Subject: Telescoping arm for our competition robots

Hello,

We are a three-person machine shop that builds robots to order for school and club competition teams. Several teams have asked for a telescoping arm that reaches high goals and folds back into the robot. We expect to build two a year, each for one team.

The arm must carry 3 kg, gripper included. Its tip must travel at least 900 mm and reach at least 1.4 m from the tilt axis. It should move at 2.6 m/s with that load, even upright, and push with 100 N when level. Closed, it has a space 1,100 mm long and 290 mm high. It may weigh 8.5 kg at most.

It tilts in our standard tower, from 30° below level in front, over the top, to 30° below level behind. The tower clamps two fixed axles of 22.225 mm (7/8 inch). Its clamps start 65 mm each side of the arm's centre line, grip for 20 mm and have noses 36 mm across. The tower's side plates stand at 70 mm. A 25H chain on one side does the tilting; we allow 1,080 N in it.

Our grippers fit a 50.8 mm (2 inch) square end with 44.45 mm inside, and need 60 mm of it free. They take 12 V at up to 15 A and a CAN pair. For moving the arm in and out, the robot gives you one 12 V branch with a 40 A breaker. Matches are indoors on a fenced field and last two and a half minutes.

Material, bought parts and outside work should stay under €2,000 an arm. We can't pay for moulds, dies or special sections. One fitter must be able to assemble it and change its wearing parts with hand tools.

Could you let us have a proposal?

Regards,
Martin

**Design reasoning**

**Fitting 900 mm of travel into 1,100**

The closed length settles the number of stages. A single sliding tube would need 900 mm of travel, about 170 mm of overlap, 60 mm for the gripper and some 120 mm behind for the drive. That is 1,250 mm, so it doesn't fit. Two moving tubes share the travel. I give each 508 mm, which makes 1,016 mm at the tip.

Standard square tubes of 101.6, 76.2 and 50.8 mm with 3.175 mm walls nest with a gap of 9.5 mm a side. The smallest one already is the gripper's interface, and none needs a special section. Uncut, they weigh (1,250 × 718 + 927 × 697 + 605 × 781) mm³ × 2.7 g/cm³ = 5.4 kg, too much of the 8.5 kg. Milling triangular pockets in all the walls, and rows of slots in the two larger tubes, takes out roughly 2.6 kg. The corners allow it. At the outer mouth the payload bends the middle tube with 29.4 N × 1.13 m = 33 N m. Counting only the corner strips, 6.35 mm wide on each face, that is about 470 N on 60 mm², or 8 MPa of the 240 MPa at yield. Bending of the roller tracks between pockets and slots isn't worked out yet.

The guides work harder. At full stroke the middle tube's two sets of guides are 170 mm apart, so the payload alone puts 29.4 × 1,130 / 170 = 195 N on the tail and 225 N on the mouth. The inner tube's guides take 98 and 128 N. With plain plastic pads at a friction of 0.2, this would cost 0.2 × 646 = 129 N at the drive. The 100 N push needs another 200 N. The motor below gives 271 N, so pads lose. Profile rails would roll, but they cost too much for this budget and add steel.

I use 684 ball bearings instead, 9 mm across, in stacks of two. Eight stacks sit at each mouth and eight at each tail, and hold all four faces. Commercial tube varies in size, so each stack's pin has square ends that lie off its axis. A quarter turn of the pin in its groove moves the stack, and the fitter sets it to the measured tube.

**One motor, two stages**

The single 40 A branch means one motor for both stages. A screw of 10 mm lead would have to turn at 7,800 rpm for 1.3 m/s, faster than the motor's free speed of 6,380 rpm. I choose cords. Drums pull the middle tube, and a cascade of cords makes the inner tube move out of the middle one just as far. The tip then moves at twice the middle tube's speed, with half its force.

The tip's 2.6 m/s and 100 N thus become 1.3 m/s and 200 N at the drums. A toothed belt (16 to 36 teeth) and a gear pair (15 to 46) give 6.9 to 1. The cord lies at 15.7 mm radius. At 40 A the motor gives 0.7 N m, so the pull is 0.88 × 6.9 × 700 / 15.7 = 271 N. At the controller's 60 A limit it is 414 N. A ratio of 4 would give only 157 N, and a ratio of 10 would not pass 1.05 m/s even unloaded.

One drum above the tube would be simpler. But it would pull 42.3 mm off the axis and add 414 × 42.3 / 170 = 103 N to the guides. I fit two drums, above and below. A second belt and a pair of equal gears turn the lower one the other way. Below level, gravity draws the stages out, so each drum also winds an in cord. One groove of 10.5 turns guides both cords; the stroke takes 508 / 98.6 = 5.15 turns.

The cords are 3 mm HMPE, which breaks at 10 kN. Their weak point is bending. A cascade cord runs on both sides of the middle tube's wall, and the gaps there would allow 19 mm between its two runs with no clearance at all. I settle on 12.7 mm sheaves, only 4.2 cord diameters, and treat the cords as wear parts. Six hollow screws on the tails tension them, each with 13 mm of take-up.

At full speed the payload and the stages carry ½ × 3.85 × 2.6² + ½ × 1.35 × 1.3² = 14 J. Four polyurethane buffers take 17 J going out, and four pads take 20 J coming in. The motor's rotor is not in that sum, so reed switches slow the arm before its stops. If one fails, the buffers or pads may be too weak, so the rotor's share must be worked out and the speed capped at 2.6 m/s.

**Tilting, and keeping clear of the tower**

Level at full reach, the payload asks 29.4 N × 1.57 m = 46 N m. I estimate 14 N m more for the arm itself. The chain allows 1,080 N, so the sprocket's pitch radius must be at least 56 mm. I take 72 teeth, 72.8 mm, which gives 824 N. The sprocket stands on a boss, so that the chain passes the gearbox plate by 1.6 mm. Keys on the pivot plate fill slots of the tube and of the sprocket and carry the torque. Screws in a 3.175 mm wall should not do that.

The axles are fixed 7075 stubs, and the arm turns on them in acetal bushes. Sprocket screws reach 66.9 mm from the centre line, inside the tower's 70 mm, and they clear the clamp noses by 2 mm.

**Power to a tip that moves a metre**

A loose coiled lead could catch the running cords. I lay the gripper's cable in a cable chain under the outer tube. It turns round a roller on a slider, which moves half as far as the tip, then climbs behind the gearbox and enters the tubes on their axis. A 20 N constant-force spring keeps it taut. The slider runs between two acetal rails, fixed at the front and free to grow at the rear. The motor's leads run down the far side to a socket under the tube.

**Making two a year**

Tubes are sawn and milled wall by wall. Collars, tail blocks and gearbox plates are milled from 6061 plate; rods, drums and rollers are turned. The five awkward shapes (two cable supports, the chain's anchor, the slider's yoke and the rail hangers) are printed in PA12, which needs no mould. Motor, belts, pulleys, bearings and cable chain are bought.

The inner stage goes into the middle one from behind, and that pair into the outer tube. The rear stops follow, then the mouth collars from the front. Pivots and sprocket come next, then the gearbox, built up on its far plate and closed with the near one. Rails and chain go on last. The cords are led through on the way and tensioned at the end.

**Against the brief**

- Travel 1,016 mm (900 asked) and reach 1,570 mm (1,400 asked): met.
- Closed size, about 955 × 256 mm of 1,100 × 290 mm: met without the brake asked for below, for which a place must still be found.
- Mass: the pieces come to 7.3 kg, cords and cables to about 0.2 kg. That makes 7.5 kg without that brake, for which 1 kg is left; the complete arm is to be weighed.
- Payload of 3 kg: static strength isn't shown until the roller tracks are worked out with the arm's own weight; sag at the tip is to be tested.
- Speed: upright with payload I estimate 109 N at the drums. That takes 0.28 N m of the motor's 4.69 N m stall torque, which leaves 2.9 m/s at the tip. Met by calculation at a full 12 V; below about 11 V it falls short, so if a test shows the battery sagging further, the gear ratio must come down.
- Push when level: 271 / 2 = 135 N, less 10 N for the cable chain's spring, leaves 125 N. Guide friction would need to reach 2 × 25 / 646 = 0.08 to use up the spare 25 N, far above that of ball bearings. Met by calculation.
- Tower, axles and 240° swing: not met with every tube. Only 0.3 mm is left between the sprocket's face and the tower's clamp, and a tube 0.6 mm oversize, which the guides accept, takes it all. The pivot bosses and bushes must be shortened, and the clamps must stand true to their 65 mm. The host's lead, looped round the far stub, is to be tested.
- Tilt chain: 824 N of 1,080 N with the payload's centre at the tube's mouth, met at rest; each 100 mm further out adds 40 N. The margin is small, so the arm must tilt slowly at full reach; the acceleration it allows must be worked out.
- Gripper: 69 mm of free tube outside, and 71 mm inside up to a 15 A socket with CAN. Met, if the plug stands out less than 11 mm.
- 40 A branch: met for steady running, with 109 / 271 × 40 = 16 A upright and 220 / 271 × 40 = 32 A pushing; the 60 A peaks must stay short. Their length, from the breaker's trip curve, and the motor's heat over a match are still to be worked out.
- Hand-tool assembly and cord changes: to be tested, as is cord life.
- €2,000: not costed, which must be done before release. Stock tube, catalogue bearings and the single motor serve it.

Some weaknesses stay open. There is no mechanical brake: without supply a raised arm runs in and one below level can run out, so it must be closed and laid level before the main breaker is opened. A tripped breaker leaves no time for that, so before release the arm needs a spring-applied brake that grips whenever the motor is disabled or loses supply, can stop the stages from full speed and has a hand release for cord changes. This need is missed, and the model doesn't have the brake. Upright with payload, holding takes 109 N × 15.7 mm = 1.7 N m at the drums, and stopping takes more. That torque, a place for the brake and a supply that drops out with the motor's must still be worked out. Belts, gears and pockets are open, which suits only a fenced field. Teams will also run the arm in their workshops, where covers would not keep anyone from the tubes' mouths or the moving tip. So before the arm first runs there, each workshop needs a fence too, with a gate that disables the robot when it is opened. The buyer must still be asked whether the teams will put it up, and the arm's manual must forbid running the arm there without it. The guide bearings are shielded, but the tubes have no seals.

design.py (build123d, millimetres) builds the pieces and their assembly, and ends with product, the parts list, where each made piece names the folder of its shop programs. Its other words: bodies: what moves as one, the first standing still; joins: how the copies of a body hold; joints: a tree, each at 0 in the pose drawn; stops: copies that meet at the end of a range; loops: pins that close a linkage; couples: gears, screws, belts and cables; springs: their two ends; cables: drawn only; order: each copy with the way it comes from, and how far; show: about six seconds of the product at work; stands: false if it is held, hung or bolted down; mounted: what a wall, door or bench holds; part_of: the larger machine; yearly: how many are made in a year; spec: the ratings, loads, sizes and flows of such a product; drives: what moves each axis; tools: tool points with their payload. Part 1 of 4:

FILE: design.py
"""Three-stage telescoping arm: three pocketed square tubes on bearing stacks, driven by cords from two drums."""
from functools import cache
from math import acos, asin, atan2, cos, degrees, dist, hypot, pi, radians, sin, sqrt, tan

from build123d import *

# x runs from the outer tube's mouth toward the gearbox, z from the tubes' axis; the sprocket is on the -y side.
# Belts, gears and tube pockets are open: the arm runs only inside a fence, on the field and in the workshop, and is worked on with the host's main breaker off.
# Only the live motor holds the stages: the arm is run in and laid level before that breaker is opened.

STROKE = 508  # of each stage
TILT_RANGE = [-30, 210]
LEAD_IN = 0.5
END_PLAY = 0.1
PRINT_PLAY = 0.3

# Screws, by thread size. Those in tapped metal get medium threadlocker.
# Those tapped into a tube's wall have only its 3.175 mm of thread: they take 2 N m at most (M4 1.2 N m) and carry their load in shear.
NO_8, NO_10 = 4.17, 4.83  # the motor's 8-32 and 10-32 threads
PITCH = {2.5: 0.45, 3: 0.5, 4: 0.7, 5: 0.8, 6: 1.0, NO_8: 0.794, NO_10: 0.794}
CLEAR = {2.5: 2.7, 3: 3.4, 4: 4.5, 5: 5.5}
SUNK_HEAD = {3: 6.72, 4: 8.96, 5: 11.2}

# Tubes: 4, 3 and 2 inch square, 1/8 inch wall
WALL = 3.175
OUTER, MIDDLE, INNER = 101.6, 76.2, 50.8
OUTER_LENGTH = 717.55
MIDDLE_FRONT, INNER_FRONT = -22.2, -119
MIDDLE_LENGTH = 697
BAY = 38.1  # pitch of slots, holes and truss nodes
TRUSS_RIB = 6.35
OUTER_TRUSS = dict(first=15.875, bays=18, node=25.4, band=22.225, radius=4.8)
MIDDLE_TRUSS = dict(first=12.7, bays=17, node=20.6, band=17.46, radius=3.3)
INNER_TRUSS = dict(first=12.7, bays=19, node=20.6, band=17.46, radius=2.5)
OUTER_SLOT = dict(length=23, width=12.7, radius=4.8, row=38.1)
MIDDLE_SLOT = dict(length=28, width=7.9, radius=3.3, row=27.8)
HOLE_ROW, HOLE_D, ACCESS_D = 41.275, 4.2, 7
HOLES = [OUTER_TRUSS["first"] + k * BAY for k in range(OUTER_TRUSS["bays"] + 1)]
HANGER_HOLES, PLATE_HOLES, PIVOT_HOLES = HOLES[:2], HOLES[16::2], HOLES[10:13:2]
SWITCH_HOLES, SOCKET_HOLES, COMB_HOLE, BRIDGE_HOLE = (HOLES[6], HOLES[13], HOLES[17]), HOLES[14:16], HOLES[16], HOLES[17]
GEAR_NOTCH = (5, 24)  # depth and width, in the far corner of the top wall's end

# Guides: stacks of two 684 bearings on a pin whose square ends lie off its axis
# A quarter turn of the pin in its groove moves the stack by 0.2 or 0.4 mm: together they take tubes up to 0.6 mm over or under size.
ROLLER_BORE, ROLLER_D, ROLLER_W, ROLLER_PIN = 4, 9, 4, 12
PIN_BODY, PIN_SQUARE, PIN_OFFSET, PIN_EDGE = 8.2, 3.4, (0.3, 0.1), 0.2  # as drawn, the smaller offset is the play a side
TRACK, WIDE_TRACK = 20.7, 27
POCKET_W, POCKET_L, POCKET_R = 8.4, 12.4, 1.65
GROOVE_W, GROOVE_L = PIN_SQUARE + 0.05, 15.4
POCKET_DEPTH, CAP_POCKET_DEPTH = 7, 3.4

# Mouth collars and their caps. Spigots, tail rings and the pivot's lips are finished to the measured tube, with the play given here.
FLANGE_T, CAP_T = 6.35, 4.76
CORNER = 6.35  # radius of a collar's corner, with a screw at its centre
OPENING_GAP, OPENING_R = 1.1, 2.5
SPIGOT_L, SPIGOT_PLAY, SPIGOT_CORNER = 10, 0.15, 10.8
BUTTON_X = 5
OUTER_BUTTON, MIDDLE_BUTTON = 30, 17.5

# Tail blocks and their caps
TAIL_L, TAIL_CAP_T, TAIL_GAP, TAIL_PLAY, TAIL_R = 16, 6.35, 1.0, 0.15, 3
TAIL_TAPER = (32, 1.6)  # where it begins, and its depth at the corner
RELIEF_D, RELIEF_IN = 5, 1.4
TAIL_SCREW_X, TAIL_SCREW_SINK, MIDDLE_TAIL_SCREW, INNER_TAIL_SCREW = 9, 1.5, 12, 7.5
MIDDLE_CAP_SCREW, INNER_CAP_SCREW, CAP_THREAD = (42.3, 16.5), 29.7, 7
LOW_CAP_SCREW = 8  # the middle tail's lower far screw stands between the adjuster and the in cord
CHAIN_WINDOW, ADJUSTER_WINDOW, CABLE_HOLE = (34, 52, 5), (26, MIDDLE - 2 * WALL, 3.3), 11
MAGNET_D, MAGNET_T, MAGNET_X = 6, 3, 11.5
PAD_D, PAD_T, TAIL_PAD_Z = 16, 6, 25.5
MIDDLE_REAR = MIDDLE_FRONT + MIDDLE_LENGTH
INNER_REAR = MIDDLE_REAR - PAD_T - TAIL_CAP_T
INNER_LENGTH = INNER_REAR - INNER_FRONT

# Stops in the tubes' lower corners; a spigot in the wall takes each block's blow, and its screw only holds it down
# At full speed the stages and the payload carry 14 J: the four buffers take 17 J in 7 mm, the four pads 20 J in 1.8 mm.
BUFFER_D, BUFFER_L, BUFFER_STUD, BUFFER_OUT = 10, 20, 6, 3.7  # the last: from its tube's corner, each way
STOP_W, STOP_H, STOP_REACH, STOP_BACK, STOP_SPIGOT = 10.5, 8.4, 7, 17, 6.35
REAR_STOP_W, REAR_STOP_H, REAR_STOP_BACK, REAR_STOP_SPIGOT, REAR_STOP_STEP = 17, 17, 22, 8, (4, 9)  # step: behind the screw, height
STOP_PITCH, STOP_SINK, STOP_PLAY = 12, 2.9, 0.05  # from screw to spigot; the spigot's length and play
OUTER_STOP_X, INNER_STOP_X = [rear - TAIL_L - STROKE - BUFFER_L - STOP_REACH for rear in (MIDDLE_REAR, INNER_REAR)]
INNER_STOP_Y = HOLE_ROW - (OUTER - MIDDLE) / 2
REAR_STOP_X, REAR_STOP_Y = MIDDLE_REAR + TAIL_CAP_T + PAD_T + STOP_REACH, 37.5

# Cords, sheaves and forks. The cords are pre-stretched 12-strand HMPE (Dyneema SK78): 10 kN to break, 1 mm of stretch at the peak pull.
CORD_D, CORD_HOLE, CORD_NOTCH, CORD_MOUTH, CORD_WAY = 3, 3.5, 5, 5, 7  # a cord that runs has the notch or the way; holes are for those that stand still
SHEAVE_R, SHEAVE_D, SHEAVE_W, SHEAVE_GROOVE = 6.35, 13.8, 6, 1.6
NEEDLE_D, SHEAVE_PIN_D, SHEAVE_PIN_L = 6.5, 3, 15.8  # HK0306 needle bearing
NEEDLE_SEAT = NEEDLE_D - 0.02
OUTER_SHEAVE, MIDDLE_SHEAVE = 48, 37.3  # from the tubes' axis
TAIL_SHEAVE = 37.8
FORK_W, FORK_SLOT, FORK_WEB, FORK_PIN, FORK_L, FORK_STEP = 17.4, 6.4, 1.2, 8.5, 12, 8
FORK_TOP, FORK_CHIN, FORK_FOOT, FORK_EDGE = 2.8, -3.3, -8.5, 1
FORK_BORE = SHEAVE_PIN_D - 0.02
FORK_SCREW = (6, -5.9)
TIE_PITCH = 6.35
KNOT_POCKET, KNOT_AT, KNOT_DEPTH = (8.4, 18), 44.4, 5.5  # in the outer collar, and on into its cap; a knot is 7.5 across and 9 long
ANCHOR_Z, CASCADE_ANCHOR, ADJUSTER_HOLE = 42.3, (7.5, 29.6), 6.3
ADJUSTER_L, ADJUSTER_AF, ADJUSTER_HEAD, ADJUSTER_OUT = 26, 7.938, 5, 6  # as drawn, 13 mm of take-up are left
ADJUSTER_BORE, ADJUSTER_RELIEF, JAM_NUT_T = 3.2, (4.6, 2), 3

# Gearbox; its places count from the drums' shafts in x
DRUM_X, DRUM_Z = 736.5, 71.5
PLATE_T, MOTOR_PLATE_T, RIB, WEB_R = 6.35, 4.76, 4.76, 2.5
SCREW_BOSS, BEARING_BOSS = 6.6, 18.7
BEARING_D, BEARING_W, BEARING_RACE, BEARING_TRACK = 28.575, 7.94, 19, (22, 6)  # FR8ZZ; the lay shaft's have a smaller bore
BEARING_FLANGE_D, BEARING_SEAT = 31.1, BEARING_D - 0.025
JOURNAL_PLAY, JOURNAL_L = 0.01, BEARING_W + END_PLAY  # shafts and rods slide into their bearings
BEARING_FLANGE_T = BEARING_W - PLATE_T
BACKLASH, GEAR_W, GEAR_HUB, HUB_D, PINION_HUB_D = 0.1, 9.5, 0.75, 18.5, 14.5
MODULE, PINION_TEETH, DRUM_GEAR_TEETH = 1.25, 15, 46
REVERSE_MODULE, REVERSE_TEETH, REVERSE_W, REVERSE_FILLET = 1.5, 27, 6, 1
MOTOR_PULLEY_TEETH, LAY_PULLEY_TEETH, DRUM_PULLEY_TEETH = 16, 36, 16
GT3 = dict(pitch=3, line=0.38, back=1.25, tooth=1.1, width=9)
HTD5 = dict(pitch=5, line=0.57, back=1.7, tooth=2.0, width=12)
DRUM_BELT_SPAN = 107.5  # 295 mm belt
PULLEY_FLANGE_T, PULLEY_PLAY = 1, 0.6
HEX, LAY_HEX, HEX_PLAY, HEX_CORNER, IDLER_SHAFT_D = 12.7, 9.525, 0.14, 0.5, 12
DRUM_D, DRUM_END_D, DRUM_NEAR = 28.4, 28.2, -34  # under the cords, and beside them
DRUM_SCREW_Y, DRUM_TURN, DRUM_BORE_D, DRUM_BORE_DEPTH = -20, 110, 8, 2.5
DRUM_HEX_L, DRUM_RELIEF_D = 36, 15  # a drum is broached at its hub's end only; the rest is drilled clear of the broach and the shaft
SCORE_PITCH, SCORE_DEPTH, SCORE_FLOOR = 3.3, 0.9, 1.2  # one right-hand groove of 90 degrees guides both cords of a drum
SCORE_Y, SCORE_TURNS, DEAD_TURNS = -7, 10.5, 2  # the stroke takes 5.15 turns, and one lies empty between the cords
CLAMP_BEYOND, CLAMP_SEAT_D, CLAMP_FLOOR, CLAMP_GAP = 3.7, 10, 12.4, 2  # past each end of the groove a screw and washer clamp a loop of the cord
ROD_D, ROD_THREAD, ROD_BORE, SLEEVE_BORE = 7.938, 13, 8.03, 5.2
STANDOFF_SEAT, STANDOFF_SINK, STANDOFF_PLAY = 8, 2.5, 0.02  # the standoffs locate the motor plate on the far plate
ROLLER_BEARING = (8, 16, 5)  # 688, in the chain rollers and the return rollers
AXLE_D, AXLE_BAR, AXLE_SPACER_D = ROLLER_BEARING[0] - JOURNAL_PLAY, 9.525, 10
RETURN_D, RETURN_FLANGE_D, RETURN_FLANGE_T, RETURN_L = 14, 19, 7, 41
RETURN_BORE, RETURN_RELIEF, RETURN_PRESS = 9, (13, 0.5), 0.012
CLIP = {6: (12, 0.7), 10: (20, 1.2)}  # DIN 6799: outside and thickness, by groove

# Falcon 500 motor: 60 across, 19.05 pilot, 10-32 holes on a 50.8 circle, 14-tooth spline with an 8-32 hole
MOTOR = (-73, 90.3)
MOTOR_FACE, MOTOR_D, MOTOR_CAN_L, MOTOR_BODY_L, MOTOR_L, MOTOR_NECK_D = 19, 60, 47, 50.5, 72.3, 45.4
MOTOR_PILOT, MOTOR_CIRCLE, MOTOR_TURN, MOTOR_THREAD, SHAFT_THREAD = 19.05, 50.8, 110, 6.35, 12.7
SPLINE_D, SPLINE_ROOT, SPLINE_TEETH, MOTOR_SHAFT_L, MOTOR_SHOULDER = 8, 7, 14, 35, 3
MOTOR_SPACER_D, SHAFT_RING = 11, (6.5, 11)
MOTOR_SCREW_L, SHAFT_SCREW_L = 44.45, 9.525
MOTOR_RING, MOTOR_FLAT, MOTOR_FLAT_DEPTH, MOTOR_FLAT_HOLE = 4, 137, 0.7, (27, 3.5)  # the flat: its angle; its hole: place, diameter
CAP_TURN, LEAD_CIRCLE = -15, 26.3  # the controller's features count from its raised bar
VENT_RINGS, VENT_W, VENT_SPAN, VENT_DEPTH = (24.3, 27.3), 1.8, 21, 2
OUTLET, CAP_BAR, CAP_FIN = (13, 16, 2.5), (-16, 24, 11, 4), (2, 3)  # length, width, depth; from, to, width, height; width, height
CAP_SCREWS, COVER_SCREWS, COVER_BOSS = [(-14.5, -9), (14.5, -9)], [(0, 17), (-3, 8.5), (14, 8.5)], (-11, 8)
COVER, COVER_T = [(-7, 6), (17.5, 6), (17.5, 10.5), (2, 20.5), (-2.5, 20), (-7, 13)], 1.2
LAY_SPAN = 50.1  # 180 mm belt

# Pivot. Level at full reach the payload and the arm ask 60 N m, 830 N in the chain; the host's is ANSI 25H, which allows 1080 N, 78 N m.
PIVOT_X = HOLES[11]
PIVOT_WEB, PIVOT_LIP, PIVOT_BOSS_D, PIVOT_PLAY = 3.175, 4.76, 57, 0.15
PIVOT_BOSS_T = 7.94
TUBE_KEY_H, SPROCKET_KEY_H, KEY_PLAY, KEY_EDGE = 2.5, 2, 0.04, 0.3  # keys on the plate carry the torque: four in the tube's slots, six in the sprocket's
EAR, EAR_R, EAR_FILLET, LIP_TOP = (45.3, 60), 6, 4, 55
TIE_HEAD_D, TIE_HEAD_DEPTH = 7.5, 5  # the tie screws span air between the ears: 0.4 N m only
PIVOT_WINDOW, PIVOT_WINDOW_AT = (56, 14, 4), 39
STUB_D, STUB_BORE, STUB_END = 22.225, 17.5, 95  # 7/8 inch dead axle; the host's tower clamps it from 65 outward
STUB_TIP_D, STUB_TIP_L = 21.8, 7.5
STUB_FLANGE_D, STUB_FLANGE_T, STUB_GAP = 27, 1.5, 0.3
BUSH_D, BUSH_FLANGE_D, BUSH_FLANGE_T, BUSH_PLAY, BUSH_PRESS = 28.575, 32, 1.2, 0.2, 0.08
BUSH_SEAT = STUB_GAP + STUB_FLANGE_T + END_PLAY + BUSH_FLANGE_T
SPROCKET_TEETH, SPROCKET_PITCH, SPROCKET_SEAT, SPROCKET_FLANK, SPROCKET_T = 72, 6.35, 1.72, 25, 2.8  # ANSI 25 and 25H chain
SPROCKET_CIRCLE, SPROCKET_SLOT = 47.625, (27, 5.5, 1.7)  # slot: degrees, width, corner

# Rails, hangers, slider and spring
RAIL_Y, RAIL_T, RAIL_H, RAIL_Z, RAIL_SLOT = 27.9, 4.76, 38.1, -98.4, 12.7
RAIL_X, SLOT_X, RAIL_R = (9.5, 670), (57, 642), 19
RAIL_ROD_Z = RAIL_Z + RAIL_H / 2 - CORNER
RAIL_PEG_D, RAIL_FLOAT, RAIL_GROWTH = 7, 0.2, 1.2  # a rail's rear end slides on its spacer's peg, for 22 K either way
HANGER_EDGE, HANGER_TOE, HANGER_SHOULDER, HANGER_SEAT, HANGER_BORE = 6.6, 3.2, 2.2, 9, 9.8
NUT_AF, NUT_H = 8, 4.7  # ISO 7040 M5
SLIDER_X, SLIDER_PLAY, SLIDER_FLANGE = 127, 0.3, (14.5, 1.5)
YOKE_Y, YOKE_T, YOKE_EYE, YOKE_BOSS = 24, 3.2, 8, 10.4
YOKE_BAR = (-45, 12, 9)  # place, length, depth
SPOOL_D, SPOOL_FLANGE_D, SPOOL_PLAY = 20, 28, 0.3
SPRING_W, SPRING_T, SPRING_TURNS = 15.9, 0.25, 9

# Cable chain: pitch 20, 47 x 15 outside, bend radius 28
LINKS, LINK_PITCH, LINK_W, LINK_H, LINK_SIDE, LINK_BAR, LINK_PLAY, LINK_PIN = 75, 20, 47, 15, 3.5, 1.5, 0.2, 5
CHAIN_R, CHAIN_START = 28, 652
AXIS_HEIGHT = CHAIN_R + LINK_H / 2 - RAIL_Z
BRACKET_L = 38
BRACKET_FLOOR, BRACKET_SCREW = 2.5, (27, 13)
CHAIN_ROLLER_D, CHAIN_ROLLER_L, CHAIN_ROLLER_BORE, CHAIN_ROLLER_PRESS = 37, 40, 13, 0.06
ANCHOR_MARGIN, INSERT_L = 7, 5
ANCHOR_CLIP = (10, 11)  # where the tool cable snaps in: length, width
LUG_W, LUG_T, LUG_SCREW = 38.1, 6.35, 6

# Wiring. Socket, comb and switches lie under the tube's far edge, and nothing stands out beyond y = 62
SOCKET, SOCKET_OUT, SOCKET_LUG = (27, 32, 26), 2, 3
SWITCH, SWITCH_EAR, SWITCH_BEHIND = (14, 14, 6), 3, 7  # the last puts the reed in a lobe of the magnet's field when the arm is closed
TOOL_SOCKET, TOOL_SOCKET_SCREW = (36, 20, 14), 6
TOOL_SOCKET_X, TOOL_SOCKET_Y = INNER_TRUSS["first"] + 2 * BAY, 10
TOOL_CABLE_D, LEAD_D, SIGNAL_D, SWITCH_LEAD_D = 6, 3.7, 1.6, 2.5
TOOL_BEND, LEAD_BEND = 3 * TOOL_CABLE_D, 3 * LEAD_D
GROMMET_D, GROMMET_LIP = 13.5, 1.5
# Each motor lead: diameter, angle on the motor, lane in the ribbon, height in the comb
MOTOR_LEADS = [(LEAD_D, 154, 0, 21.4), (LEAD_D, 163, 3.8, 16.4), *[(SIGNAL_D, 169.5 + 3.7 * k, 6.55 + 1.7 * k, 12.3 - 2.6 * k) for k in range(4)]]
RIBBON_X, RIBBON_W, RIBBON_Z, RIBBON_Y = 695.6, 14.6, 63, 59.5  # where it crosses the tube, and where it runs down the far plate
BRIDGE_WALL, BRIDGE_FLOOR, BRIDGE_Y, BRIDGE_POST, BRIDGE_TAB = 1.5, 1.8, (-10, 54), (30.5, 47), (4, 10)  # tab: length, reach
BRIDGE_TABS = (-8, 6, 32, 44)
COMB_X, COMB_T, COMB_H, COMB_Y, COMB_RIM, SNAP = -18, 6, 25, 54, 2.5, 0.8  # the last: a seat's mouth as a part of its cable
TENON_H = 2.5


def polar(r, angle, about=(0, 0)):
    return about[0] + r * cos(radians(angle)), about[1] + r * sin(radians(angle))


def heading(a, b):
    return degrees(atan2(b[1] - a[1], b[0] - a[0]))


def apex(a, from_a, b, from_b):
    """The point at these distances from a and b, on the left of the line from a to b."""
    span = dist(a, b)
    return polar(from_a, heading(a, b) + degrees(acos((from_a**2 + span**2 - from_b**2) / (2 * from_a * span))), a)


def tangent(a, b):
    """Where a line leaves wheel a and meets wheel b. A wheel is (x, y, r); r is negative if it is passed clockwise."""
    normal = heading(a, b) - 90 + degrees(asin((a[2] - b[2]) / dist(a[:2], b[:2])))
    return polar(a[2], normal, a), polar(b[2], normal, b)


def pairs(x, y):
    return [(x, y), (-x, y), (-x, -y), (x, -y)]


def both_rows(x, y, *more):
    return [(x, y, *more), (x, -y, *more)]


UPPER, LOWER = (0, DRUM_Z), (0, -DRUM_Z)
IDLER = apex(UPPER, DRUM_BELT_SPAN, LOWER, REVERSE_MODULE * REVERSE_TEETH)
LAY = apex(MOTOR, LAY_SPAN, UPPER, MODULE * (PINION_TEETH + DRUM_GEAR_TEETH) / 2)
MOTOR_SCREWS = [polar(MOTOR_CIRCLE / 2, MOTOR_TURN + turn, MOTOR) for turn in (0, 180)]
MOTOR_BOLT = (-2, 108)
STANDOFFS = [*MOTOR_SCREWS, MOTOR_BOLT]
MOTOR_PLATE_HOLE = (-45.5, 113, 7)
TUBE_SCREWS = [(x - DRUM_X, z) for z in (HOLE_ROW, -HOLE_ROW) for x in PLATE_HOLES]
RETURN_RODS = [(44, 52.4), (44, -52.4)]
CROSS_ROD = (-5.3, -20.6)
CHAIN_RODS = [(42.7, RAIL_Z), (63.1, -CHAIN_R)]
ANCHOR_RODS = [(-57.1, -90.4), (-44.5, -90.4)]
RAIL_ROD = (HOLES[17] - DRUM_X, RAIL_ROD_Z)
PLATE_KINK = (-74, 97, -40)
ROD_SCREWS = [*RETURN_RODS, CROSS_ROD, *CHAIN_RODS, *ANCHOR_RODS]
PLATE_Y = OUTER / 2
SHAFT_SHOULDER = PLATE_Y - BEARING_FLANGE_T - END_PLAY
LAY_SHOULDER = MOTOR_FACE + MOTOR_PLATE_T + BEARING_FLANGE_T + END_PLAY
GEAR_L = GEAR_W + 2 * GEAR_HUB
PINION_Y = SHAFT_SHOULDER - GEAR_L
DRUM_SHIFT = SHAFT_SHOULDER + DRUM_NEAR  # the lower drum is the upper one turned over, and moved so far toward the far plate
RETURN_Y = DRUM_SHIFT / 2
# Where the upper and lower cords end on the middle tail, in y. An in cord ends just beyond its last turn on the drum,
# so that it crosses its roller in line with the groove all through the stroke
IN_ENDS, OUT_ENDS = (0, DRUM_SHIFT), (RETURN_Y, 0)
SCORE_END = SCORE_Y + SCORE_TURNS * SCORE_PITCH
DRUM_R = (DRUM_D + CORD_D) / 2
DRUM_PER_MM = degrees(1 / DRUM_R)
RATIO = LAY_PULLEY_TEETH / MOTOR_PULLEY_TEETH * DRUM_GEAR_TEETH / PINION_TEETH
EFFICIENCY, MOTOR_TORQUES = 0.88, (700, 1070)  # N mm at 40 A, and at the controller's limit of 60 A
RATED_PULL, PEAK_PULL = [round(EFFICIENCY * RATIO * torque / DRUM_R) for torque in MOTOR_TORQUES]
RAIL_FACE = RAIL_Y + RAIL_T
SLIDER_END = RAIL_FACE + SLIDER_PLAY + SLIDER_FLANGE[1]
UPPER_RUN = RAIL_Z + CHAIN_R
SPRING_R = RAIL_ROD_Z - RAIL_Z


def chain_pins(out=0.0):
    """The cable chain's pins, from its anchor to the inner stage, with each stage so far out."""
    wheels = [(SLIDER_X + out, RAIL_Z, CHAIN_R), *[(DRUM_X + x, z, CHAIN_R) for x, z in CHAIN_RODS]]
    runs = [((CHAIN_START, UPPER_RUN), (SLIDER_X + out, UPPER_RUN)), *map(tangent, wheels, wheels[1:]), ((wheels[-1][0], 0), (-2 * STROKE, 0))]

    def at(s):
        for k, (a, b) in enumerate(runs):
            if s <= dist(a, b):
                return polar(s, heading(a, b), a)
            s -= dist(a, b)
            start = heading(wheels[k], b)
            wrap = CHAIN_R * radians((heading(wheels[k], runs[k + 1][0]) - start) % 360)
            if s <= wrap:
                return polar(CHAIN_R, start + degrees(s / CHAIN_R), wheels[k])
            s -= wrap

    pins, s = [at(0)], 0
    for _ in range(LINKS):
        s += LINK_PITCH
        for _ in range(8):
            s += LINK_PITCH - dist(pins[-1], at(s))
        pins.append(at(s))
    return pins


CHAIN_PINS = chain_pins()
CHAIN_END = CHAIN_PINS[-1][0]
LUG_X = INNER_REAR + TAIL_CAP_T
LUG_HOLE = CHAIN_END - BRACKET_SCREW[0] - LUG_X
LUG_L = LUG_HOLE + 6


# ---------------------------------------------------------------- sketches and features that pieces share

def wrapped(wheels):
    """The face inside a band drawn tight round the wheels, counter-clockwise."""
    runs = [tangent(a, b) for a, b in zip(wheels, wheels[1:] + wheels[:1])]
    edges = []
    for wheel, (_, arrive), (leave, onward) in zip(wheels, runs[-1:] + runs[:-1], runs):
        way = 1 if wheel[2] > 0 else -1
        wrap = way * (heading(wheel, leave) - heading(wheel, arrive)) % 360
        middle = polar(abs(wheel[2]), heading(wheel, arrive) + way * wrap / 2, wheel)
        edges += [Edge.make_three_point_arc(arrive, middle, leave), Edge.make_line(leave, onward)]
    return Face(Wire(edges))


@cache
def truss(first, bays, node, band, radius):
    """Triangular pockets between zigzag ribs, with half a pocket at each end."""
    slope = 2 * node / BAY
    tip = node - TRUSS_RIB / 2 * hypot(1, slope)
    half = (tip + band) / slope
    with BuildSketch() as pockets:
        for k in range(bays + 1):
            x, up = first + k * BAY, 1 if k % 2 == 0 else -1
            corners = [(x - half * (k > 0), -up * band), (x + half * (k < bays), -up * band), (x, up * tip)]
            Polygon(*corners[::up], align=None)
        fillet(pockets.vertices(), radius)
    return pockets.sketch


def slot_rows(stations, length, width, radius, row):
    with BuildSketch() as slots:
        with Locations(*[(x, side * row) for x in stations for side in (1, -1)]):
            RectangleRounded(length, width, radius)
    return slots.sketch


def tube_wall(size, face):
    """A tube's outer face as a workplane: 0 top, 1 near side, 2 bottom, 3 far side."""
    return Plane(Rot(90 * face, 0, 0) * Pos(0, 0, size / 2))


def outer_holes(face):
    """(x, y, diameter) of the drilled holes in one wall of the outer tube; those of 5 are tapped."""
    def size(x, side):
        if face == 0:
            return ACCESS_D if x in HANGER_HOLES else 5 if x == BRIDGE_HOLE and side > 0 else HOLE_D
        if face == 2:
            return CLEAR[5] if x in HANGER_HOLES else 5 if x in (*SWITCH_HOLES, *SOCKET_HOLES, COMB_HOLE) and side < 0 else HOLE_D
        return 5 if x in PLATE_HOLES + PIVOT_HOLES else HOLE_D

    holes = [(x, side * HOLE_ROW, size(x, side)) for x in (HOLES[:-1] if face == 2 else HOLES) for side in (1, -1)]
    stops = both_rows(OUTER_STOP_X, HOLE_ROW, CLEAR[4]) + both_rows(REAR_STOP_X, REAR_STOP_Y, CLEAR[5])
    return holes + both_rows(BUTTON_X, OUTER_BUTTON, CLEAR[5]) * (face % 2 == 0) + stops * (face == 2)


def slot_key(play):
    """What fills one slot of the outer tube."""
    with BuildSketch() as key:
        RectangleRounded(OUTER_SLOT["length"] - 2 * play, OUTER_SLOT["width"] - 2 * play, OUTER_SLOT["radius"] - play)
    return key.sketch


def stacks(radial, track):
    """The eight bearing stacks of a collar or tail block, on its face; x is along the pin."""
    return [Rot(0, 0, 90 * k) * Pos(side * track, radial) for k in range(4) for side in (1, -1)]


def mouth_stacks(size):
    return stacks(size / 2 - (OUTER - MIDDLE) / 2 + ROLLER_D / 2, TRACK)


def tail_stacks(size):
    return stacks(tail_size(size) / 2 + TAIL_GAP - ROLLER_D / 2, WIDE_TRACK if size == MIDDLE else TRACK)


def tail_size(size):
    return size + OUTER - MIDDLE - 2 * (WALL + TAIL_GAP)


def tail_outline(size):
    """The middle tail's sides fall away toward the corners, where the tips of the gearbox's screws stand."""
    half, (start, depth) = tail_size(size) / 2, TAIL_TAPER
    side = [(half, half - depth), (start, half), (-start, half), (-half, half - depth)] if size == MIDDLE else [(half, half), (-half, half)]
    with BuildSketch() as outline:
        Polygon(*side, *[(-x, -y) for x, y in side], align=None)
        fillet([v for v in outline.vertices() if abs(v.X) > half - 0.01], TAIL_R)
    return outline.sketch


def roller_pockets(places):
    with BuildSketch() as pockets:
        with Locations(*places):
            RectangleRounded(POCKET_W, POCKET_L + 2 * POCKET_R * (abs(places[0].position.X) == WIDE_TRACK), POCKET_R)
    return pockets.sketch


def pin_grooves(places):
    with BuildSketch() as grooves:
        with Locations(*places):
            RectangleRounded(GROOVE_L, GROOVE_W, POCKET_R)
    return grooves.sketch


def sheave_radial(size):
    return OUTER_SHEAVE if size == OUTER else MIDDLE_SHEAVE


def mouth_opening(size):
    """The window for the next tube, with a notch for a cord under each sheave."""
    side = size - (OUTER - MIDDLE) + 2 * OPENING_GAP
    with BuildSketch() as window:
        RectangleRounded(side, side, OPENING_R)
        SlotCenterToCenter(2 * (sheave_radial(size) - SHEAVE_R), CORD_WAY, rotation=90)
    return window.sketch


def fork_screws(radial, way=1):
    """A fork's foot points toward the tubes' axis; with way = -1, away from it."""
    return pairs(FORK_SCREW[0], radial + way * FORK_SCREW[1])


def tie_holes():
    return [(side * (MIDDLE_SHEAVE + SHEAVE_R), k * TIE_PITCH) for side in (1, -1) for k in (-1, 0, 1)]


def sunk_hole(thread, depth):
    CounterSinkHole(CLEAR[thread] / 2, SUNK_HEAD[thread] / 2, depth, counter_sink_angle=90)


def eased_hole(d, mouth, depth):
    CounterSinkHole(d / 2, mouth / 2, depth, counter_sink_angle=90)


def lathe_profile(*points):
    """Half a section, as (radius, z), to be revolved about Z."""
    with BuildSketch(Plane.XZ) as section:
        Polygon(*points, align=None)
    return section.sketch


def sleeve_profile(outside, bore, length, edge=0.3):
    r, b = outside / 2, bore / 2
    return lathe_profile((b, edge), (b + edge, 0), (r - edge, 0), (r, edge), (r, length - edge), (r - edge, length), (b + edge, length), (b, length - edge))


def hexagon(across, turn=0):
    with BuildSketch() as bar:
        RegularPolygon(across / 2, 6, major_radius=False, rotation=turn)
    return bar.sketch


def hex_bore(across):
    with BuildSketch() as bore:
        add(hexagon(across + HEX_PLAY))
        fillet(bore.vertices(), HEX_CORNER)
    return bore.sketch


def hex_bore_lead(across, z, way):
    """The cone that leads a shaft into a hexagon bore at z."""
    r = (across + HEX_PLAY) / sqrt(3) + 0.3
    return lathe_profile((0, z), (r, z), (r - 2, z + 2 * way), (0, z + 2 * way))


def gear_outline(module, teeth):
    """Involute teeth of 20 degrees, with a tooth on +x."""
    pitch = module * teeth / 2
    base, tip, root = pitch * cos(radians(20)), pitch + module, pitch - 1.25 * module
    roll = lambda r: degrees(tan(acos(min(base / r, 1))) - acos(min(base / r, 1)))
    half = lambda r: degrees((pi * module - BACKLASH) / 4 / pitch) + roll(pitch) - roll(r)
    start = max(base, root)
    radii = (start, (start + tip) / 2, tip)
    edges = []
    for k in range(teeth):
        at = 360 * k / teeth
        for side in (-1, 1):
            edges.append(Edge.make_three_point_arc(*[polar(r, at + side * half(r)) for r in radii]))
            if start > root:
                edges.append(Edge.make_line(polar(root, at + side * half(root)), polar(start, at + side * half(start))))
        edges.append(Edge.make_three_point_arc(polar(tip, at - half(tip)), polar(tip, at), polar(tip, at + half(tip))))
        edges.append(Edge.make_three_point_arc(polar(root, at + half(root)), polar(root, at + 180 / teeth), polar(root, at + 360 / teeth - half(root))))
    return Face(Wire(edges))


def spline_outline(play=0.0):
    step = 360 / SPLINE_TEETH
    with BuildSketch() as outline:
        Polygon(*[polar(d / 2 + play, (k + part) * step) for k in range(SPLINE_TEETH) for d, part in ((SPLINE_ROOT, -0.35), (SPLINE_D, -0.15), (SPLINE_D, 0.15), (SPLINE_ROOT, 0.35))], align=None)
    return outline.sketch


# ---------------------------------------------------------------- tubes

def square_tube(size, length, walls):
    """A length of square tube along +x, less the cut-outs of each of its four walls."""
    with BuildPart() as tube:
        with BuildSketch(Plane.YZ):
            Rectangle(size, size)
            Rectangle(size - 2 * WALL, size - 2 * WALL, mode=Mode.SUBTRACT)
        extrude(amount=length)
        cutters = [Solid.extrude(shape, (0, 0, -WALL - 1)).moved(tube_wall(size + 1, face).location) for face, shapes in enumerate(walls) for shape in shapes]
        add(cutters, mode=Mode.SUBTRACT, clean=False)
    return tube.part


def discs(holes):
    return [Face(Wire.make_circle(d / 2, Plane((x, y, 0)))) for x, y, d in holes]


def gear_notch():
    with BuildSketch() as notch:
        with Locations((OUTER_LENGTH, OUTER / 2)):
            RectangleRounded(2 * GEAR_NOTCH[0], 2 * GEAR_NOTCH[1], MIDDLE_SLOT["radius"])
    return notch.face()


OUTER_SPIGOT_HOLES = both_rows(OUTER_STOP_X - STOP_PITCH, HOLE_ROW, STOP_SPIGOT) + both_rows(REAR_STOP_X + STOP_PITCH, REAR_STOP_Y, REAR_STOP_SPIGOT)


def outer_slots(face):
    """The bottom wall keeps its metal under the stop blocks."""
    stations = [x + BAY / 2 for x in HOLES[:-1]]
    return slot_rows([x for x in stations if face != 2 or min(abs(x - OUTER_STOP_X), abs(x - REAR_STOP_X)) > BAY / 2], **OUTER_SLOT)


def make_outer_tube():
    walls = [[*truss(**OUTER_TRUSS).faces(), *outer_slots(face).faces(), *discs(outer_holes(face) + OUTER_SPIGOT_HOLES * (face == 2))] + [gear_notch()] * (face == 0) for face in range(4)]
    return square_tube(OUTER, OUTER_LENGTH, walls)


def middle_slot_stations():
    return [MIDDLE_TRUSS["first"] + (k + 0.5) * BAY for k in range(MIDDLE_TRUSS["bays"])]


def middle_slots(face):
    """The bottom wall keeps its metal under the stop blocks."""
    return slot_rows([x for x in middle_slot_stations() if face != 2 or abs(x - INNER_STOP_X + MIDDLE_FRONT) > BAY - STOP_REACH], **MIDDLE_SLOT)


MIDDLE_SIDE_HOLES = [hole for side in (1, -1) for hole in ((BUTTON_X, side * MIDDLE_BUTTON, CLEAR[5]), (MIDDLE_LENGTH - TAIL_SCREW_X, side * MIDDLE_TAIL_SCREW, 4))]
MIDDLE_STOP_HOLES = both_rows(INNER_STOP_X - MIDDLE_FRONT, INNER_STOP_Y)
MIDDLE_SPIGOT_HOLES = [(x - STOP_PITCH, y, STOP_SPIGOT) for x, y in MIDDLE_STOP_HOLES]
INNER_TAIL_HOLES = [(INNER_LENGTH - TAIL_SCREW_X, side * INNER_TAIL_SCREW, 4) for side in (1, -1)]


def make_middle_tube():
    with BuildPart() as tube:
        add(square_tube(MIDDLE, MIDDLE_LENGTH, [[*truss(**MIDDLE_TRUSS).faces(), *middle_slots(face).faces(), *discs(MIDDLE_SIDE_HOLES * (face % 2) + MIDDLE_SPIGOT_HOLES * (face == 2))] for face in range(4)]), clean=False)
        with Locations(tube_wall(MIDDLE, 2)), Locations(*MIDDLE_STOP_HOLES):
            sunk_hole(4, WALL + 0.5)
    return tube.part


def inner_pockets(face):
    """The bottom wall keeps its metal under the tool socket."""
    return [pocket for pocket in truss(**INNER_TRUSS).faces() if face != 2 or abs(pocket.center().X - TOOL_SOCKET_X) > BAY / 2]


def tool_socket_screws():
    return [(TOOL_SOCKET_X + side * TOOL_SOCKET_SCREW, TOOL_SOCKET_Y) for side in (1, -1)]


def make_inner_tube():
    with BuildPart() as tube:
        add(square_tube(INNER, INNER_LENGTH, [inner_pockets(face) + discs(INNER_TAIL_HOLES * (1 - face % 2)) for face in range(4)]), clean=False)
        with Locations(tube_wall(INNER, 2)), Locations(*tool_socket_screws()):
            sunk_hole(3, WALL + 0.5)
    return tube.part


# ---------------------------------------------------------------- collars, tail blocks and caps; z = 0 is the face between block and cap

def spigot_outline(size):
    with BuildSketch() as outline:
        Rectangle(*[size - 2 * (WALL + SPIGOT_PLAY)] * 2)
        chamfer(outline.vertices(), SPIGOT_CORNER)
    return outline.sketch


def knot_pockets():
    with BuildSketch() as pockets:
        with PolarLocations(KNOT_AT, 2):
            RectangleRounded(*KNOT_POCKET, OPENING_R)
    return pockets.sketch


def spigot_gaps():
    """The middle collar's cord notches run out through its spigot"""
    with BuildSketch() as gaps:
        with PolarLocations(MIDDLE_SHEAVE - SHEAVE_R + CORD_WAY / 2, 2, 90):
            SlotCenterToCenter(CORD_WAY, CORD_WAY)
    return gaps.sketch


def collar(size, button):
    with BuildPart() as block:
        with BuildSketch():
            RectangleRounded(size, size, CORNER)
        extrude(amount=-FLANGE_T)
        extrude(spigot_outline(size), amount=-FLANGE_T - SPIGOT_L)
        chamfer(block.edges().group_by(Axis.Z)[0], LEAD_IN)
        extrude(mouth_opening(size), amount=-FLANGE_T - SPIGOT_L, mode=Mode.SUBTRACT)
        extrude(roller_pockets(mouth_stacks(size)), amount=-POCKET_DEPTH, mode=Mode.SUBTRACT)
        extrude(pin_grooves(mouth_stacks(size)), amount=-GROOVE_W, mode=Mode.SUBTRACT)
        with Locations(*pairs(size / 2 - CORNER, size / 2 - CORNER)):
            Hole(5 / 2)
        with BuildSketch(Plane.XZ):
            with Locations(*[(side * button, -FLANGE_T - BUTTON_X) for side in (1, -1)]):
                Circle(5 / 2)
        extrude(amount=size / 2, both=True, mode=Mode.SUBTRACT)
        if size == OUTER:
            extrude(knot_pockets(), amount=-KNOT_DEPTH, mode=Mode.SUBTRACT)
            with Locations(Pos(0, 0, -FLANGE_T - SPIGOT_L) * Rot(180, 0, 0)), Locations(*tie_holes()[1::3]):
                eased_hole(CORD_HOLE, CORD_MOUTH, FLANGE_T + SPIGOT_L)
        else:
            extrude(Pos(0, 0, -FLANGE_T) * spigot_gaps(), amount=-SPIGOT_L, mode=Mode.SUBTRACT)
    return block.part


def make_outer_collar():
    return collar(OUTER, OUTER_BUTTON)


def make_middle_collar():
    return collar(MIDDLE, MIDDLE_BUTTON)


def mouth_cap(size):
    with BuildPart() as cap:
        with BuildSketch():
            RectangleRounded(size, size, CORNER)
        extrude(amount=CAP_T)
        extrude(mouth_opening(size), amount=CAP_T, mode=Mode.SUBTRACT)
        extrude(roller_pockets(mouth_stacks(size)), amount=CAP_POCKET_DEPTH, mode=Mode.SUBTRACT)
        with Locations(Pos(0, 0, CAP_T)):
            with Locations(*pairs(size / 2 - CORNER, size / 2 - CORNER)):
                sunk_hole(5, CAP_T)
            with Locations(*fork_screws(sheave_radial(size))):
                Hole(2.5 / 2)
        if size == OUTER:
            extrude(knot_pockets(), amount=CAP_POCKET_DEPTH, mode=Mode.SUBTRACT)
            with Locations(Pos(0, 0, CAP_T)), Locations(*tie_holes()):
                eased_hole(CORD_HOLE, CORD_HOLE + 2 * LEAD_IN, CAP_T)
    return cap.part


def make_outer_cap():
    return mouth_cap(OUTER)


def make_middle_cap():
    return mouth_cap(MIDDLE)


def tail_reliefs(size):
    return pairs(*[size / 2 + TAIL_PLAY - RELIEF_IN] * 2)


def buffer_places(size):
    """The lower corners of a tail block's front face."""
    return [Pos(x, y, -TAIL_L) * Rot(180, 0, 0) for x, y in both_rows(*[size / 2 + BUFFER_OUT] * 2)]


def tail_ring(size, cap_screws):
    with BuildPart() as ring:
        with BuildSketch():
            add(tail_outline(size))
            Rectangle(size + 2 * TAIL_PLAY, size + 2 * TAIL_PLAY, mode=Mode.SUBTRACT)
        extrude(amount=-TAIL_L)
        chamfer(ring.edges().group_by(Axis.Z)[0], LEAD_IN)
        with Locations(*tail_reliefs(size)):
            Hole(RELIEF_D / 2)
        extrude(roller_pockets(tail_stacks(size)), amount=-POCKET_DEPTH, mode=Mode.SUBTRACT)
        extrude(pin_grooves(tail_stacks(size)), amount=-GROOVE_W, mode=Mode.SUBTRACT)
        with Locations(*cap_screws):
            Hole(3 / 2, CAP_THREAD)
            Hole((3 - PITCH[3]) / 2, CAP_THREAD + 2)
        with Locations(*buffer_places(size)):
            Hole(4 / 2, BUFFER_THREAD)
            Hole((4 - PITCH[4]) / 2, BUFFER_THREAD + 2)
        with Locations(*tail_screw_places(size)):
            eased_hole(CLEAR[4], SUNK_HEAD[4] + 2 * TAIL_SCREW_SINK, TAIL_L)
    return ring.part


def tail_screw_places(size):
    """The screws that hold a tail block on its tube."""
    turn, spread = (0, MIDDLE_TAIL_SCREW) if size == MIDDLE else (90, INNER_TAIL_SCREW)
    return [Rot(0, 0, turn + half) * Pos(side * spread, tail_size(size) / 2, -TAIL_SCREW_X) * Rot(-90, 0, 0) for half in (0, 180) for side in (1, -1)]


ADJUSTERS, CASCADE_ADJUSTERS = list(zip((-ANCHOR_Z, ANCHOR_Z), OUT_ENDS)), pairs(*CASCADE_ANCHOR)
RETURN_KNOTS = list(zip((-ANCHOR_Z, ANCHOR_Z), IN_ENDS))
INNER_CORDS = both_rows(0, MIDDLE_SHEAVE - SHEAVE_R)
MIDDLE_CAP_SCREWS, INNER_CAP_SCREWS = [(MIDDLE_CAP_SCREW[0], LOW_CAP_SCREW), *pairs(*MIDDLE_CAP_SCREW)[1:]], [(INNER_CAP_SCREW, 0), (-INNER_CAP_SCREW, 0)]
MAGNET_PLACE = Pos(tail_size(MIDDLE) / 2, WIDE_TRACK, -MAGNET_X) * Rot(0, 90, 0)
LUG_SCREWS = [((LINK_H + LUG_T) / 2, side * LUG_SCREW) for side in (1, -1)]
BUFFER_THREAD = BUFFER_STUD + 1.5
TAIL_FRONT = Pos(0, 0, -TAIL_L) * Rot(180, 0, 0)


def cord_ways():
    """Open notches in the middle tail and its cap, where the cascade cords run by without touching."""
    with BuildSketch() as ways:
        with PolarLocations(TAIL_SHEAVE + SHEAVE_R + CORD_WAY / 2, 2, 90):
            SlotCenterToCenter(CORD_WAY, CORD_WAY)
    return ways.sketch


def tail_window():
    """For the cable chain, the inner tail's adjusters and the cords beside them."""
    with BuildSketch() as window:
        RectangleRounded(*CHAIN_WINDOW)
        RectangleRounded(*ADJUSTER_WINDOW)
    return window.sketch


def make_middle_tail():
    with BuildPart() as block:
        add(tail_ring(MIDDLE, MIDDLE_CAP_SCREWS))
        extrude(cord_ways(), amount=-TAIL_L, mode=Mode.SUBTRACT)
        with Locations(*ADJUSTERS):
            Hole(ADJUSTER_HOLE / 2)
        with Locations(*[Pos(*at) * TAIL_FRONT for at in RETURN_KNOTS]):
            eased_hole(CORD_HOLE, CORD_MOUTH, TAIL_L)
        with Locations(MAGNET_PLACE):
            Hole(MAGNET_D / 2 + 0.05, MAGNET_T)
    return block.part


def make_inner_tail():
    with BuildPart() as block:
        add(tail_ring(INNER, INNER_CAP_SCREWS))
        with Locations(*[Pos(*at) * TAIL_FRONT for at in CASCADE_ADJUSTERS]):
            eased_hole(ADJUSTER_HOLE, ADJUSTER_HOLE + LEAD_IN, TAIL_L)
        with Locations(*[Pos(*at) * TAIL_FRONT for at in INNER_CORDS]):
            eased_hole(CORD_HOLE, CORD_HOLE + 2 * LEAD_IN, TAIL_L)
    return block.part


def tail_cap(size, cap_screws, adjusters, cords):
    with BuildPart() as cap:
        extrude(tail_outline(size), amount=TAIL_CAP_T)
        extrude(roller_pockets(tail_stacks(size)), amount=CAP_POCKET_DEPTH, mode=Mode.SUBTRACT)
        with Locations(Pos(0, 0, TAIL_CAP_T)):
            with Locations(*cap_screws):
                sunk_hole(3, TAIL_CAP_T)
            with Locations(*adjusters):
                Hole(6 / 2)
            with Locations(*cords):
                eased_hole(CORD_HOLE, CORD_MOUTH, TAIL_CAP_T)
    return cap.part


def make_middle_tail_cap():
    with BuildPart() as cap:
        add(tail_cap(MIDDLE, MIDDLE_CAP_SCREWS, ADJUSTERS, RETURN_KNOTS))
        extrude(tail_window(), amount=TAIL_CAP_T, mode=Mode.SUBTRACT)
        extrude(cord_ways(), amount=TAIL_CAP_T, mode=Mode.SUBTRACT)
        with Locations(*fork_screws(TAIL_SHEAVE, -1)):
            Hole(2.5 / 2)
    return cap.part


def make_inner_tail_cap():
    with BuildPart() as cap:
        add(tail_cap(INNER, INNER_CAP_SCREWS, CASCADE_ADJUSTERS, INNER_CORDS))
        for face in (Pos(0, 0, TAIL_CAP_T), Rot(180, 0, 0)):
            with Locations(face):
                eased_hole(CABLE_HOLE, CABLE_HOLE + 2 * LEAD_IN, TAIL_CAP_T)
        with Locations(Rot(180, 0, 0)), Locations(*LUG_SCREWS):
            sunk_hole(3, TAIL_CAP_T)
    return cap.part


def pin_square():
    with BuildSketch() as square:
        with Locations(PIN_OFFSET):
            Rectangle(PIN_SQUARE, PIN_SQUARE)
    return square.sketch


def make_guide_pin():
    with BuildPart() as pin:
        Cylinder((ROLLER_BORE - JOURNAL_PLAY) / 2, ROLLER_PIN)
        chamfer(pin.edges().filter_by(GeomType.CIRCLE), PIN_EDGE)
        with BuildSketch(Plane.XY.offset(PIN_BODY / 2), Plane.XY.offset(-ROLLER_PIN / 2)):
            Circle(ROLLER_D / 2)
            add(pin_square(), mode=Mode.SUBTRACT)
        extrude(amount=(ROLLER_PIN - PIN_BODY) / 2, mode=Mode.SUBTRACT)
    return pin.part


def make_chain_lug():
    with BuildPart() as lug:
        Box(LUG_L, LUG_W, LUG_T, align=(Align.MIN, Align.CENTER, Align.MAX))
        with Locations(*[(LUG_HOLE, side * BRACKET_SCREW[1]) for side in (1, -1)]):
            Hole(3 / 2)
        with Locations(*[Pos(0, side * LUG_SCREW, -LUG_T / 2) * Rot(0, -90, 0) for side in (1, -1)]):
            Hole(3 / 2, CAP_THREAD)
            Hole((3 - PITCH[3]) / 2, CAP_THREAD + 2)
    return lug.part


def stop_block(width, height, back, spigot, thread):
    """It stands on z = 0, about its screw, and is struck from +x."""
    with BuildPart() as block:
        with Locations((-back, 0, 0)):
            Box(back + STOP_REACH, width, height, align=(Align.MIN, Align.CENTER, Align.MIN))
        with Locations((-STOP_PITCH, 0, 0)):
            Cylinder((spigot - STOP_PLAY) / 2, STOP_SINK, align=(Align.CENTER, Align.CENTER, Align.MAX))
        chamfer(block.edges().group_by(Axis.Z)[0], KEY_EDGE)
        Hole(thread / 2)
    return block.part


def make_stop_block():
    return stop_block(STOP_W, STOP_H, STOP_BACK, STOP_SPIGOT, 4)


def make_rear_stop():
    with BuildPart() as block:
        add(stop_block(REAR_STOP_W, REAR_STOP_H, REAR_STOP_BACK, REAR_STOP_SPIGOT, 5))
        with Locations((-REAR_STOP_STEP[0], 0, REAR_STOP_STEP[1])):
            Box(REAR_STOP_BACK, REAR_STOP_W, REAR_STOP_H, align=(Align.MAX, Align.CENTER, Align.MIN), mode=Mode.SUBTRACT)
    return block.part


# ---------------------------------------------------------------- sheaves and cord fittings

def fork_side():
    """A fork seen along its dowel: x away from the tubes' axis, y out from the cap."""
    with BuildSketch() as side:
        Polygon((FORK_FOOT, 0), (FORK_TOP, 0), (FORK_TOP, FORK_L), (FORK_CHIN, FORK_L), (FORK_CHIN, FORK_STEP), (FORK_FOOT, FORK_STEP), align=None)
        chamfer(side.vertices().group_by(Axis.Y)[-1], FORK_EDGE)
    return side.sketch

def make_sheave_fork():
    with BuildPart() as fork:
        with BuildSketch(Plane.YZ):
            add(fork_side())
            with Locations((0, FORK_PIN)):
                Circle(FORK_BORE / 2, mode=Mode.SUBTRACT)
        extrude(amount=FORK_W / 2, both=True)
        with Locations((0, 0, FORK_WEB)):
            Box(FORK_SLOT, 2 * FORK_L, FORK_L, align=(Align.CENTER, Align.CENTER, Align.MIN), mode=Mode.SUBTRACT)
        with BuildSketch():
            SlotCenterPoint((0, FORK_FOOT), (0, -SHEAVE_R), CORD_NOTCH)
            with Locations(*[(side * FORK_SCREW[0], FORK_SCREW[1]) for side in (1, -1)]):
                Circle(CLEAR[2.5] / 2)
        extrude(amount=FORK_L, mode=Mode.SUBTRACT)
    return fork.part


def make_sheave():
    with BuildPart() as sheave:
        revolve(sleeve_profile(SHEAVE_D, NEEDLE_SEAT, SHEAVE_W), Axis.Z)
        with BuildSketch(Plane.XZ):
            with Locations((SHEAVE_R - CORD_D / 2 + SHEAVE_GROOVE + 1, SHEAVE_W / 2)):
                SlotCenterToCenter(2, 2 * SHEAVE_GROOVE)
        revolve(axis=Axis.Z, mode=Mode.SUBTRACT)
    return sheave.part


def make_cord_adjuster():  # a hollow M6 screw; the cord is knotted behind its head
    neck, relief = ADJUSTER_RELIEF[0] / 2, ADJUSTER_RELIEF[1]
    with BuildPart() as screw:
        extrude(hexagon(ADJUSTER_AF), amount=ADJUSTER_HEAD)
        revolve(lathe_profile((0, 0), (neck, 0), (neck, -relief), (6 / 2, -relief), (6 / 2, 6 / 2 - neck - ADJUSTER_L), (neck, -ADJUSTER_L), (0, -ADJUSTER_L)), Axis.Z)
        Hole(ADJUSTER_BORE / 2)
    return screw.part


def make_jam_nut():  # narrower than a standard M6 nut, to pass between the tubes
    with BuildPart() as nut:
        extrude(hexagon(ADJUSTER_AF), amount=JAM_NUT_T)
        Hole(6 / 2)
    return nut.part


CLAMPS = [Rot(0, 0, turn) * Pos(0, CLAMP_FLOOR, -y) * Rot(-90, 0, 0) for turn, y in ((180, SCORE_Y - CLAMP_BEYOND), (0, SCORE_END + CLAMP_BEYOND))]


def drum_outline():
    """Half a drum's blank, as (radius, z): a hub at the near end, and a raised band for the groove."""
    r, crest, low, high = DRUM_END_D / 2, DRUM_D / 2 + SCORE_DEPTH, -PINION_Y, -DRUM_NEAR - GEAR_HUB
    start, end = -SCORE_END - SCORE_PITCH / 2, SCORE_PITCH / 2 - SCORE_Y
    return [(r - LEAD_IN, low), (r, low + LEAD_IN), (r, start - crest + r), (crest, start), (crest, end), (r, end + crest - r), (r, high - LEAD_IN), (r - LEAD_IN, high), (HUB_D / 2, high), (HUB_D / 2, -DRUM_NEAR)]


DRUM_RELIEF_END = -DRUM_NEAR - DRUM_HEX_L


def drum_relief():
    """The drilled end of a drum's bore; the drill's cone leads the shaft into the hexagon."""
    r, mouth = DRUM_RELIEF_D / 2, -PINION_Y
    return lathe_profile((0, mouth), (r + LEAD_IN, mouth), (r, mouth + LEAD_IN), (r, DRUM_RELIEF_END), (0, DRUM_RELIEF_END + r * tan(radians(31))))


def score_turn():
    """One turn of the drum's groove, from +x."""
    r, depth, half = DRUM_D / 2, SCORE_DEPTH + 0.1, SCORE_FLOOR / 2
    with BuildPart() as turn:
        with BuildLine() as helix:
            Helix(SCORE_PITCH, SCORE_PITCH, r)
        sweep(lathe_profile((r, -half), (r + depth, -half - depth), (r + depth, half + depth), (r, half)), helix.line, is_frenet=True)
    return turn.part


def make_drum():
    """Its z runs toward the near side, from the arm's middle plane."""
    turn = score_turn()
    with BuildPart() as drum:
        revolve(lathe_profile((0, -PINION_Y), *drum_outline(), (0, -DRUM_NEAR)), Axis.Z)
        for k in range(int(SCORE_TURNS) + 4):
            add(Pos(0, 0, (1 - k) * SCORE_PITCH - SCORE_Y) * Rot(0, 0, -90) * turn, mode=Mode.SUBTRACT)
        extrude(hex_bore(HEX), amount=PINION_Y, both=True, mode=Mode.SUBTRACT)
        revolve(drum_relief(), Axis.Z, mode=Mode.SUBTRACT)
        revolve(hex_bore_lead(HEX, -DRUM_NEAR, -1), Axis.Z, mode=Mode.SUBTRACT)
        with Locations(Pos(0, DRUM_END_D / 2, -DRUM_SCREW_Y) * Rot(-90, 0, 0)):
            CounterBoreHole(5 / 2, DRUM_BORE_D / 2, DRUM_BORE_DEPTH, DRUM_END_D / 2)
        with Locations(*CLAMPS):
            Cylinder(CLAMP_SEAT_D / 2, DRUM_D, align=(Align.CENTER, Align.CENTER, Align.MIN), mode=Mode.SUBTRACT)
            Hole(4 / 2, CLAMP_FLOOR)
    return drum.part


def make_return_roller():
    r, rim, bore, relief, seat, half = RETURN_D / 2, RETURN_FLANGE_D / 2, RETURN_BORE / 2, RETURN_RELIEF[0] / 2, (ROLLER_BEARING[1] - RETURN_PRESS) / 2, RETURN_L / 2
    floor, inside = half - ROLLER_BEARING[2], half - RETURN_FLANGE_T
    side = [(bore, floor - RETURN_RELIEF[1]), (relief, floor - RETURN_RELIEF[1]), (relief, floor), (seat, floor), (seat, half - 0.3), (seat + 0.3, half), (rim - 0.3, half), (rim, half - 0.3), (rim, inside), (r, inside)]
    with BuildPart() as roller:
        revolve(lathe_profile(*side, *[(x, -z) for x, z in side[::-1]]), Axis.Z)
    return roller.part


# ---------------------------------------------------------------- gearbox

def webbed(outline, ribs, bosses):
    """The pockets that leave a rim, these ribs and these bosses in a plate."""
    with BuildSketch() as cores:
        add(offset(outline, -RIB - WEB_R, mode=Mode.PRIVATE))
        bars = [Face.make_rect(dist(a, b), RIB + 2 * WEB_R).moved(Pos((a[0] + b[0]) / 2, (a[1] + b[1]) / 2) * Rot(0, 0, heading(a, b))) for a, b in ribs]
        add(bars + discs([(x, y, 2 * (r + WEB_R)) for x, y, r in bosses]), mode=Mode.SUBTRACT)
    pockets = [Face(core.outer_wire().offset_2d(WEB_R)) for core in cores.faces() if core.area > 4]
    return [face if face.normal_at().Z > 0 else -face for face in pockets]


def screw_boss(at):
    return (*at, SCREW_BOSS)


def bearing_boss(at):
    return (*at, BEARING_BOSS)


def lower_rim():
    return [screw_boss(at) for at in (TUBE_SCREWS[0], TUBE_SCREWS[2], RAIL_ROD, ANCHOR_RODS[0], *CHAIN_RODS, RETURN_RODS[0])]


def shared_ribs():
    a, b, c, d = TUBE_SCREWS
    foot = (LOWER[0] - 1.5, CHAIN_RODS[0][1] + 1)
    return [(a, b), (c, d), (b, d), (a, d), (c, b), (b, UPPER), (b, IDLER), (UPPER, IDLER), (RETURN_RODS[0], IDLER), (d, CROSS_ROD), (CROSS_ROD, IDLER), (d, LOWER), (d, ANCHOR_RODS[1]), (ANCHOR_RODS[1], LOWER),
            (LOWER, foot), (LOWER, IDLER), (IDLER, CHAIN_RODS[1]), (IDLER, RETURN_RODS[1]), (RETURN_RODS[1], CHAIN_RODS[1]), (RETURN_RODS[1], CHAIN_RODS[0])]


def shared_bosses():
    return [*map(screw_boss, [*TUBE_SCREWS, *ROD_SCREWS, RAIL_ROD]), *map(bearing_boss, (UPPER, IDLER, LOWER))]


def bearing_seat(depth):
    eased_hole(BEARING_SEAT, BEARING_SEAT + 0.8, depth)


def standoff_seat():
    eased_hole(STANDOFF_SEAT, STANDOFF_SEAT + 2 * KEY_EDGE, STANDOFF_SINK)


def side_plate(outline, pockets, seats, screws, outside):
    """A gearbox plate; outside is the z of the face that takes the screws' heads."""
    with BuildPart() as plate:
        extrude(outline, amount=PLATE_T, dir=(0, 0, 1))
        extrude(Sketch(pockets), amount=PLATE_T, dir=(0, 0, 1), mode=Mode.SUBTRACT)
        with Locations(*[Pos(*at, PLATE_T - outside) * Rot(180 * bool(outside), 0, 0) for at in seats]):
            bearing_seat(PLATE_T)
        with Locations(*[Pos(*at, outside) * Rot(180 * (not outside), 0, 0) for at in screws]):
            sunk_hole(5, PLATE_T)
    return plate.part


NEAR_SEATS, NEAR_SCREWS = [UPPER, IDLER, LOWER], [*TUBE_SCREWS, *ROD_SCREWS, RAIL_ROD]
FAR_SEATS, FAR_SCREWS = [*NEAR_SEATS, LAY], [*NEAR_SCREWS, MOTOR_BOLT]


def near_outline():
    return wrapped([*lower_rim(), bearing_boss(UPPER), PLATE_KINK])


def near_pockets():
    return webbed(near_outline(), shared_ribs(), shared_bosses())


def make_near_plate():
    return side_plate(near_outline(), near_pockets(), NEAR_SEATS, NEAR_SCREWS, PLATE_T)


def far_outline():
    return wrapped([*lower_rim(), screw_boss(MOTOR_BOLT), bearing_boss(LAY), screw_boss(MOTOR_SCREWS[0]), (*MOTOR, MOTOR_CIRCLE / 2 + SCREW_BOSS - 0.2)])


def far_pockets():
    top, low = MOTOR_SCREWS
    ribs = [(top, low), (low, TUBE_SCREWS[0]), (low, LAY), (low, TUBE_SCREWS[1]), (LAY, UPPER)]
    return webbed(far_outline(), shared_ribs() + ribs, [*shared_bosses(), *map(screw_boss, (top, low, MOTOR_BOLT)), bearing_boss(LAY), (*MOTOR, SHAFT_RING[1])])
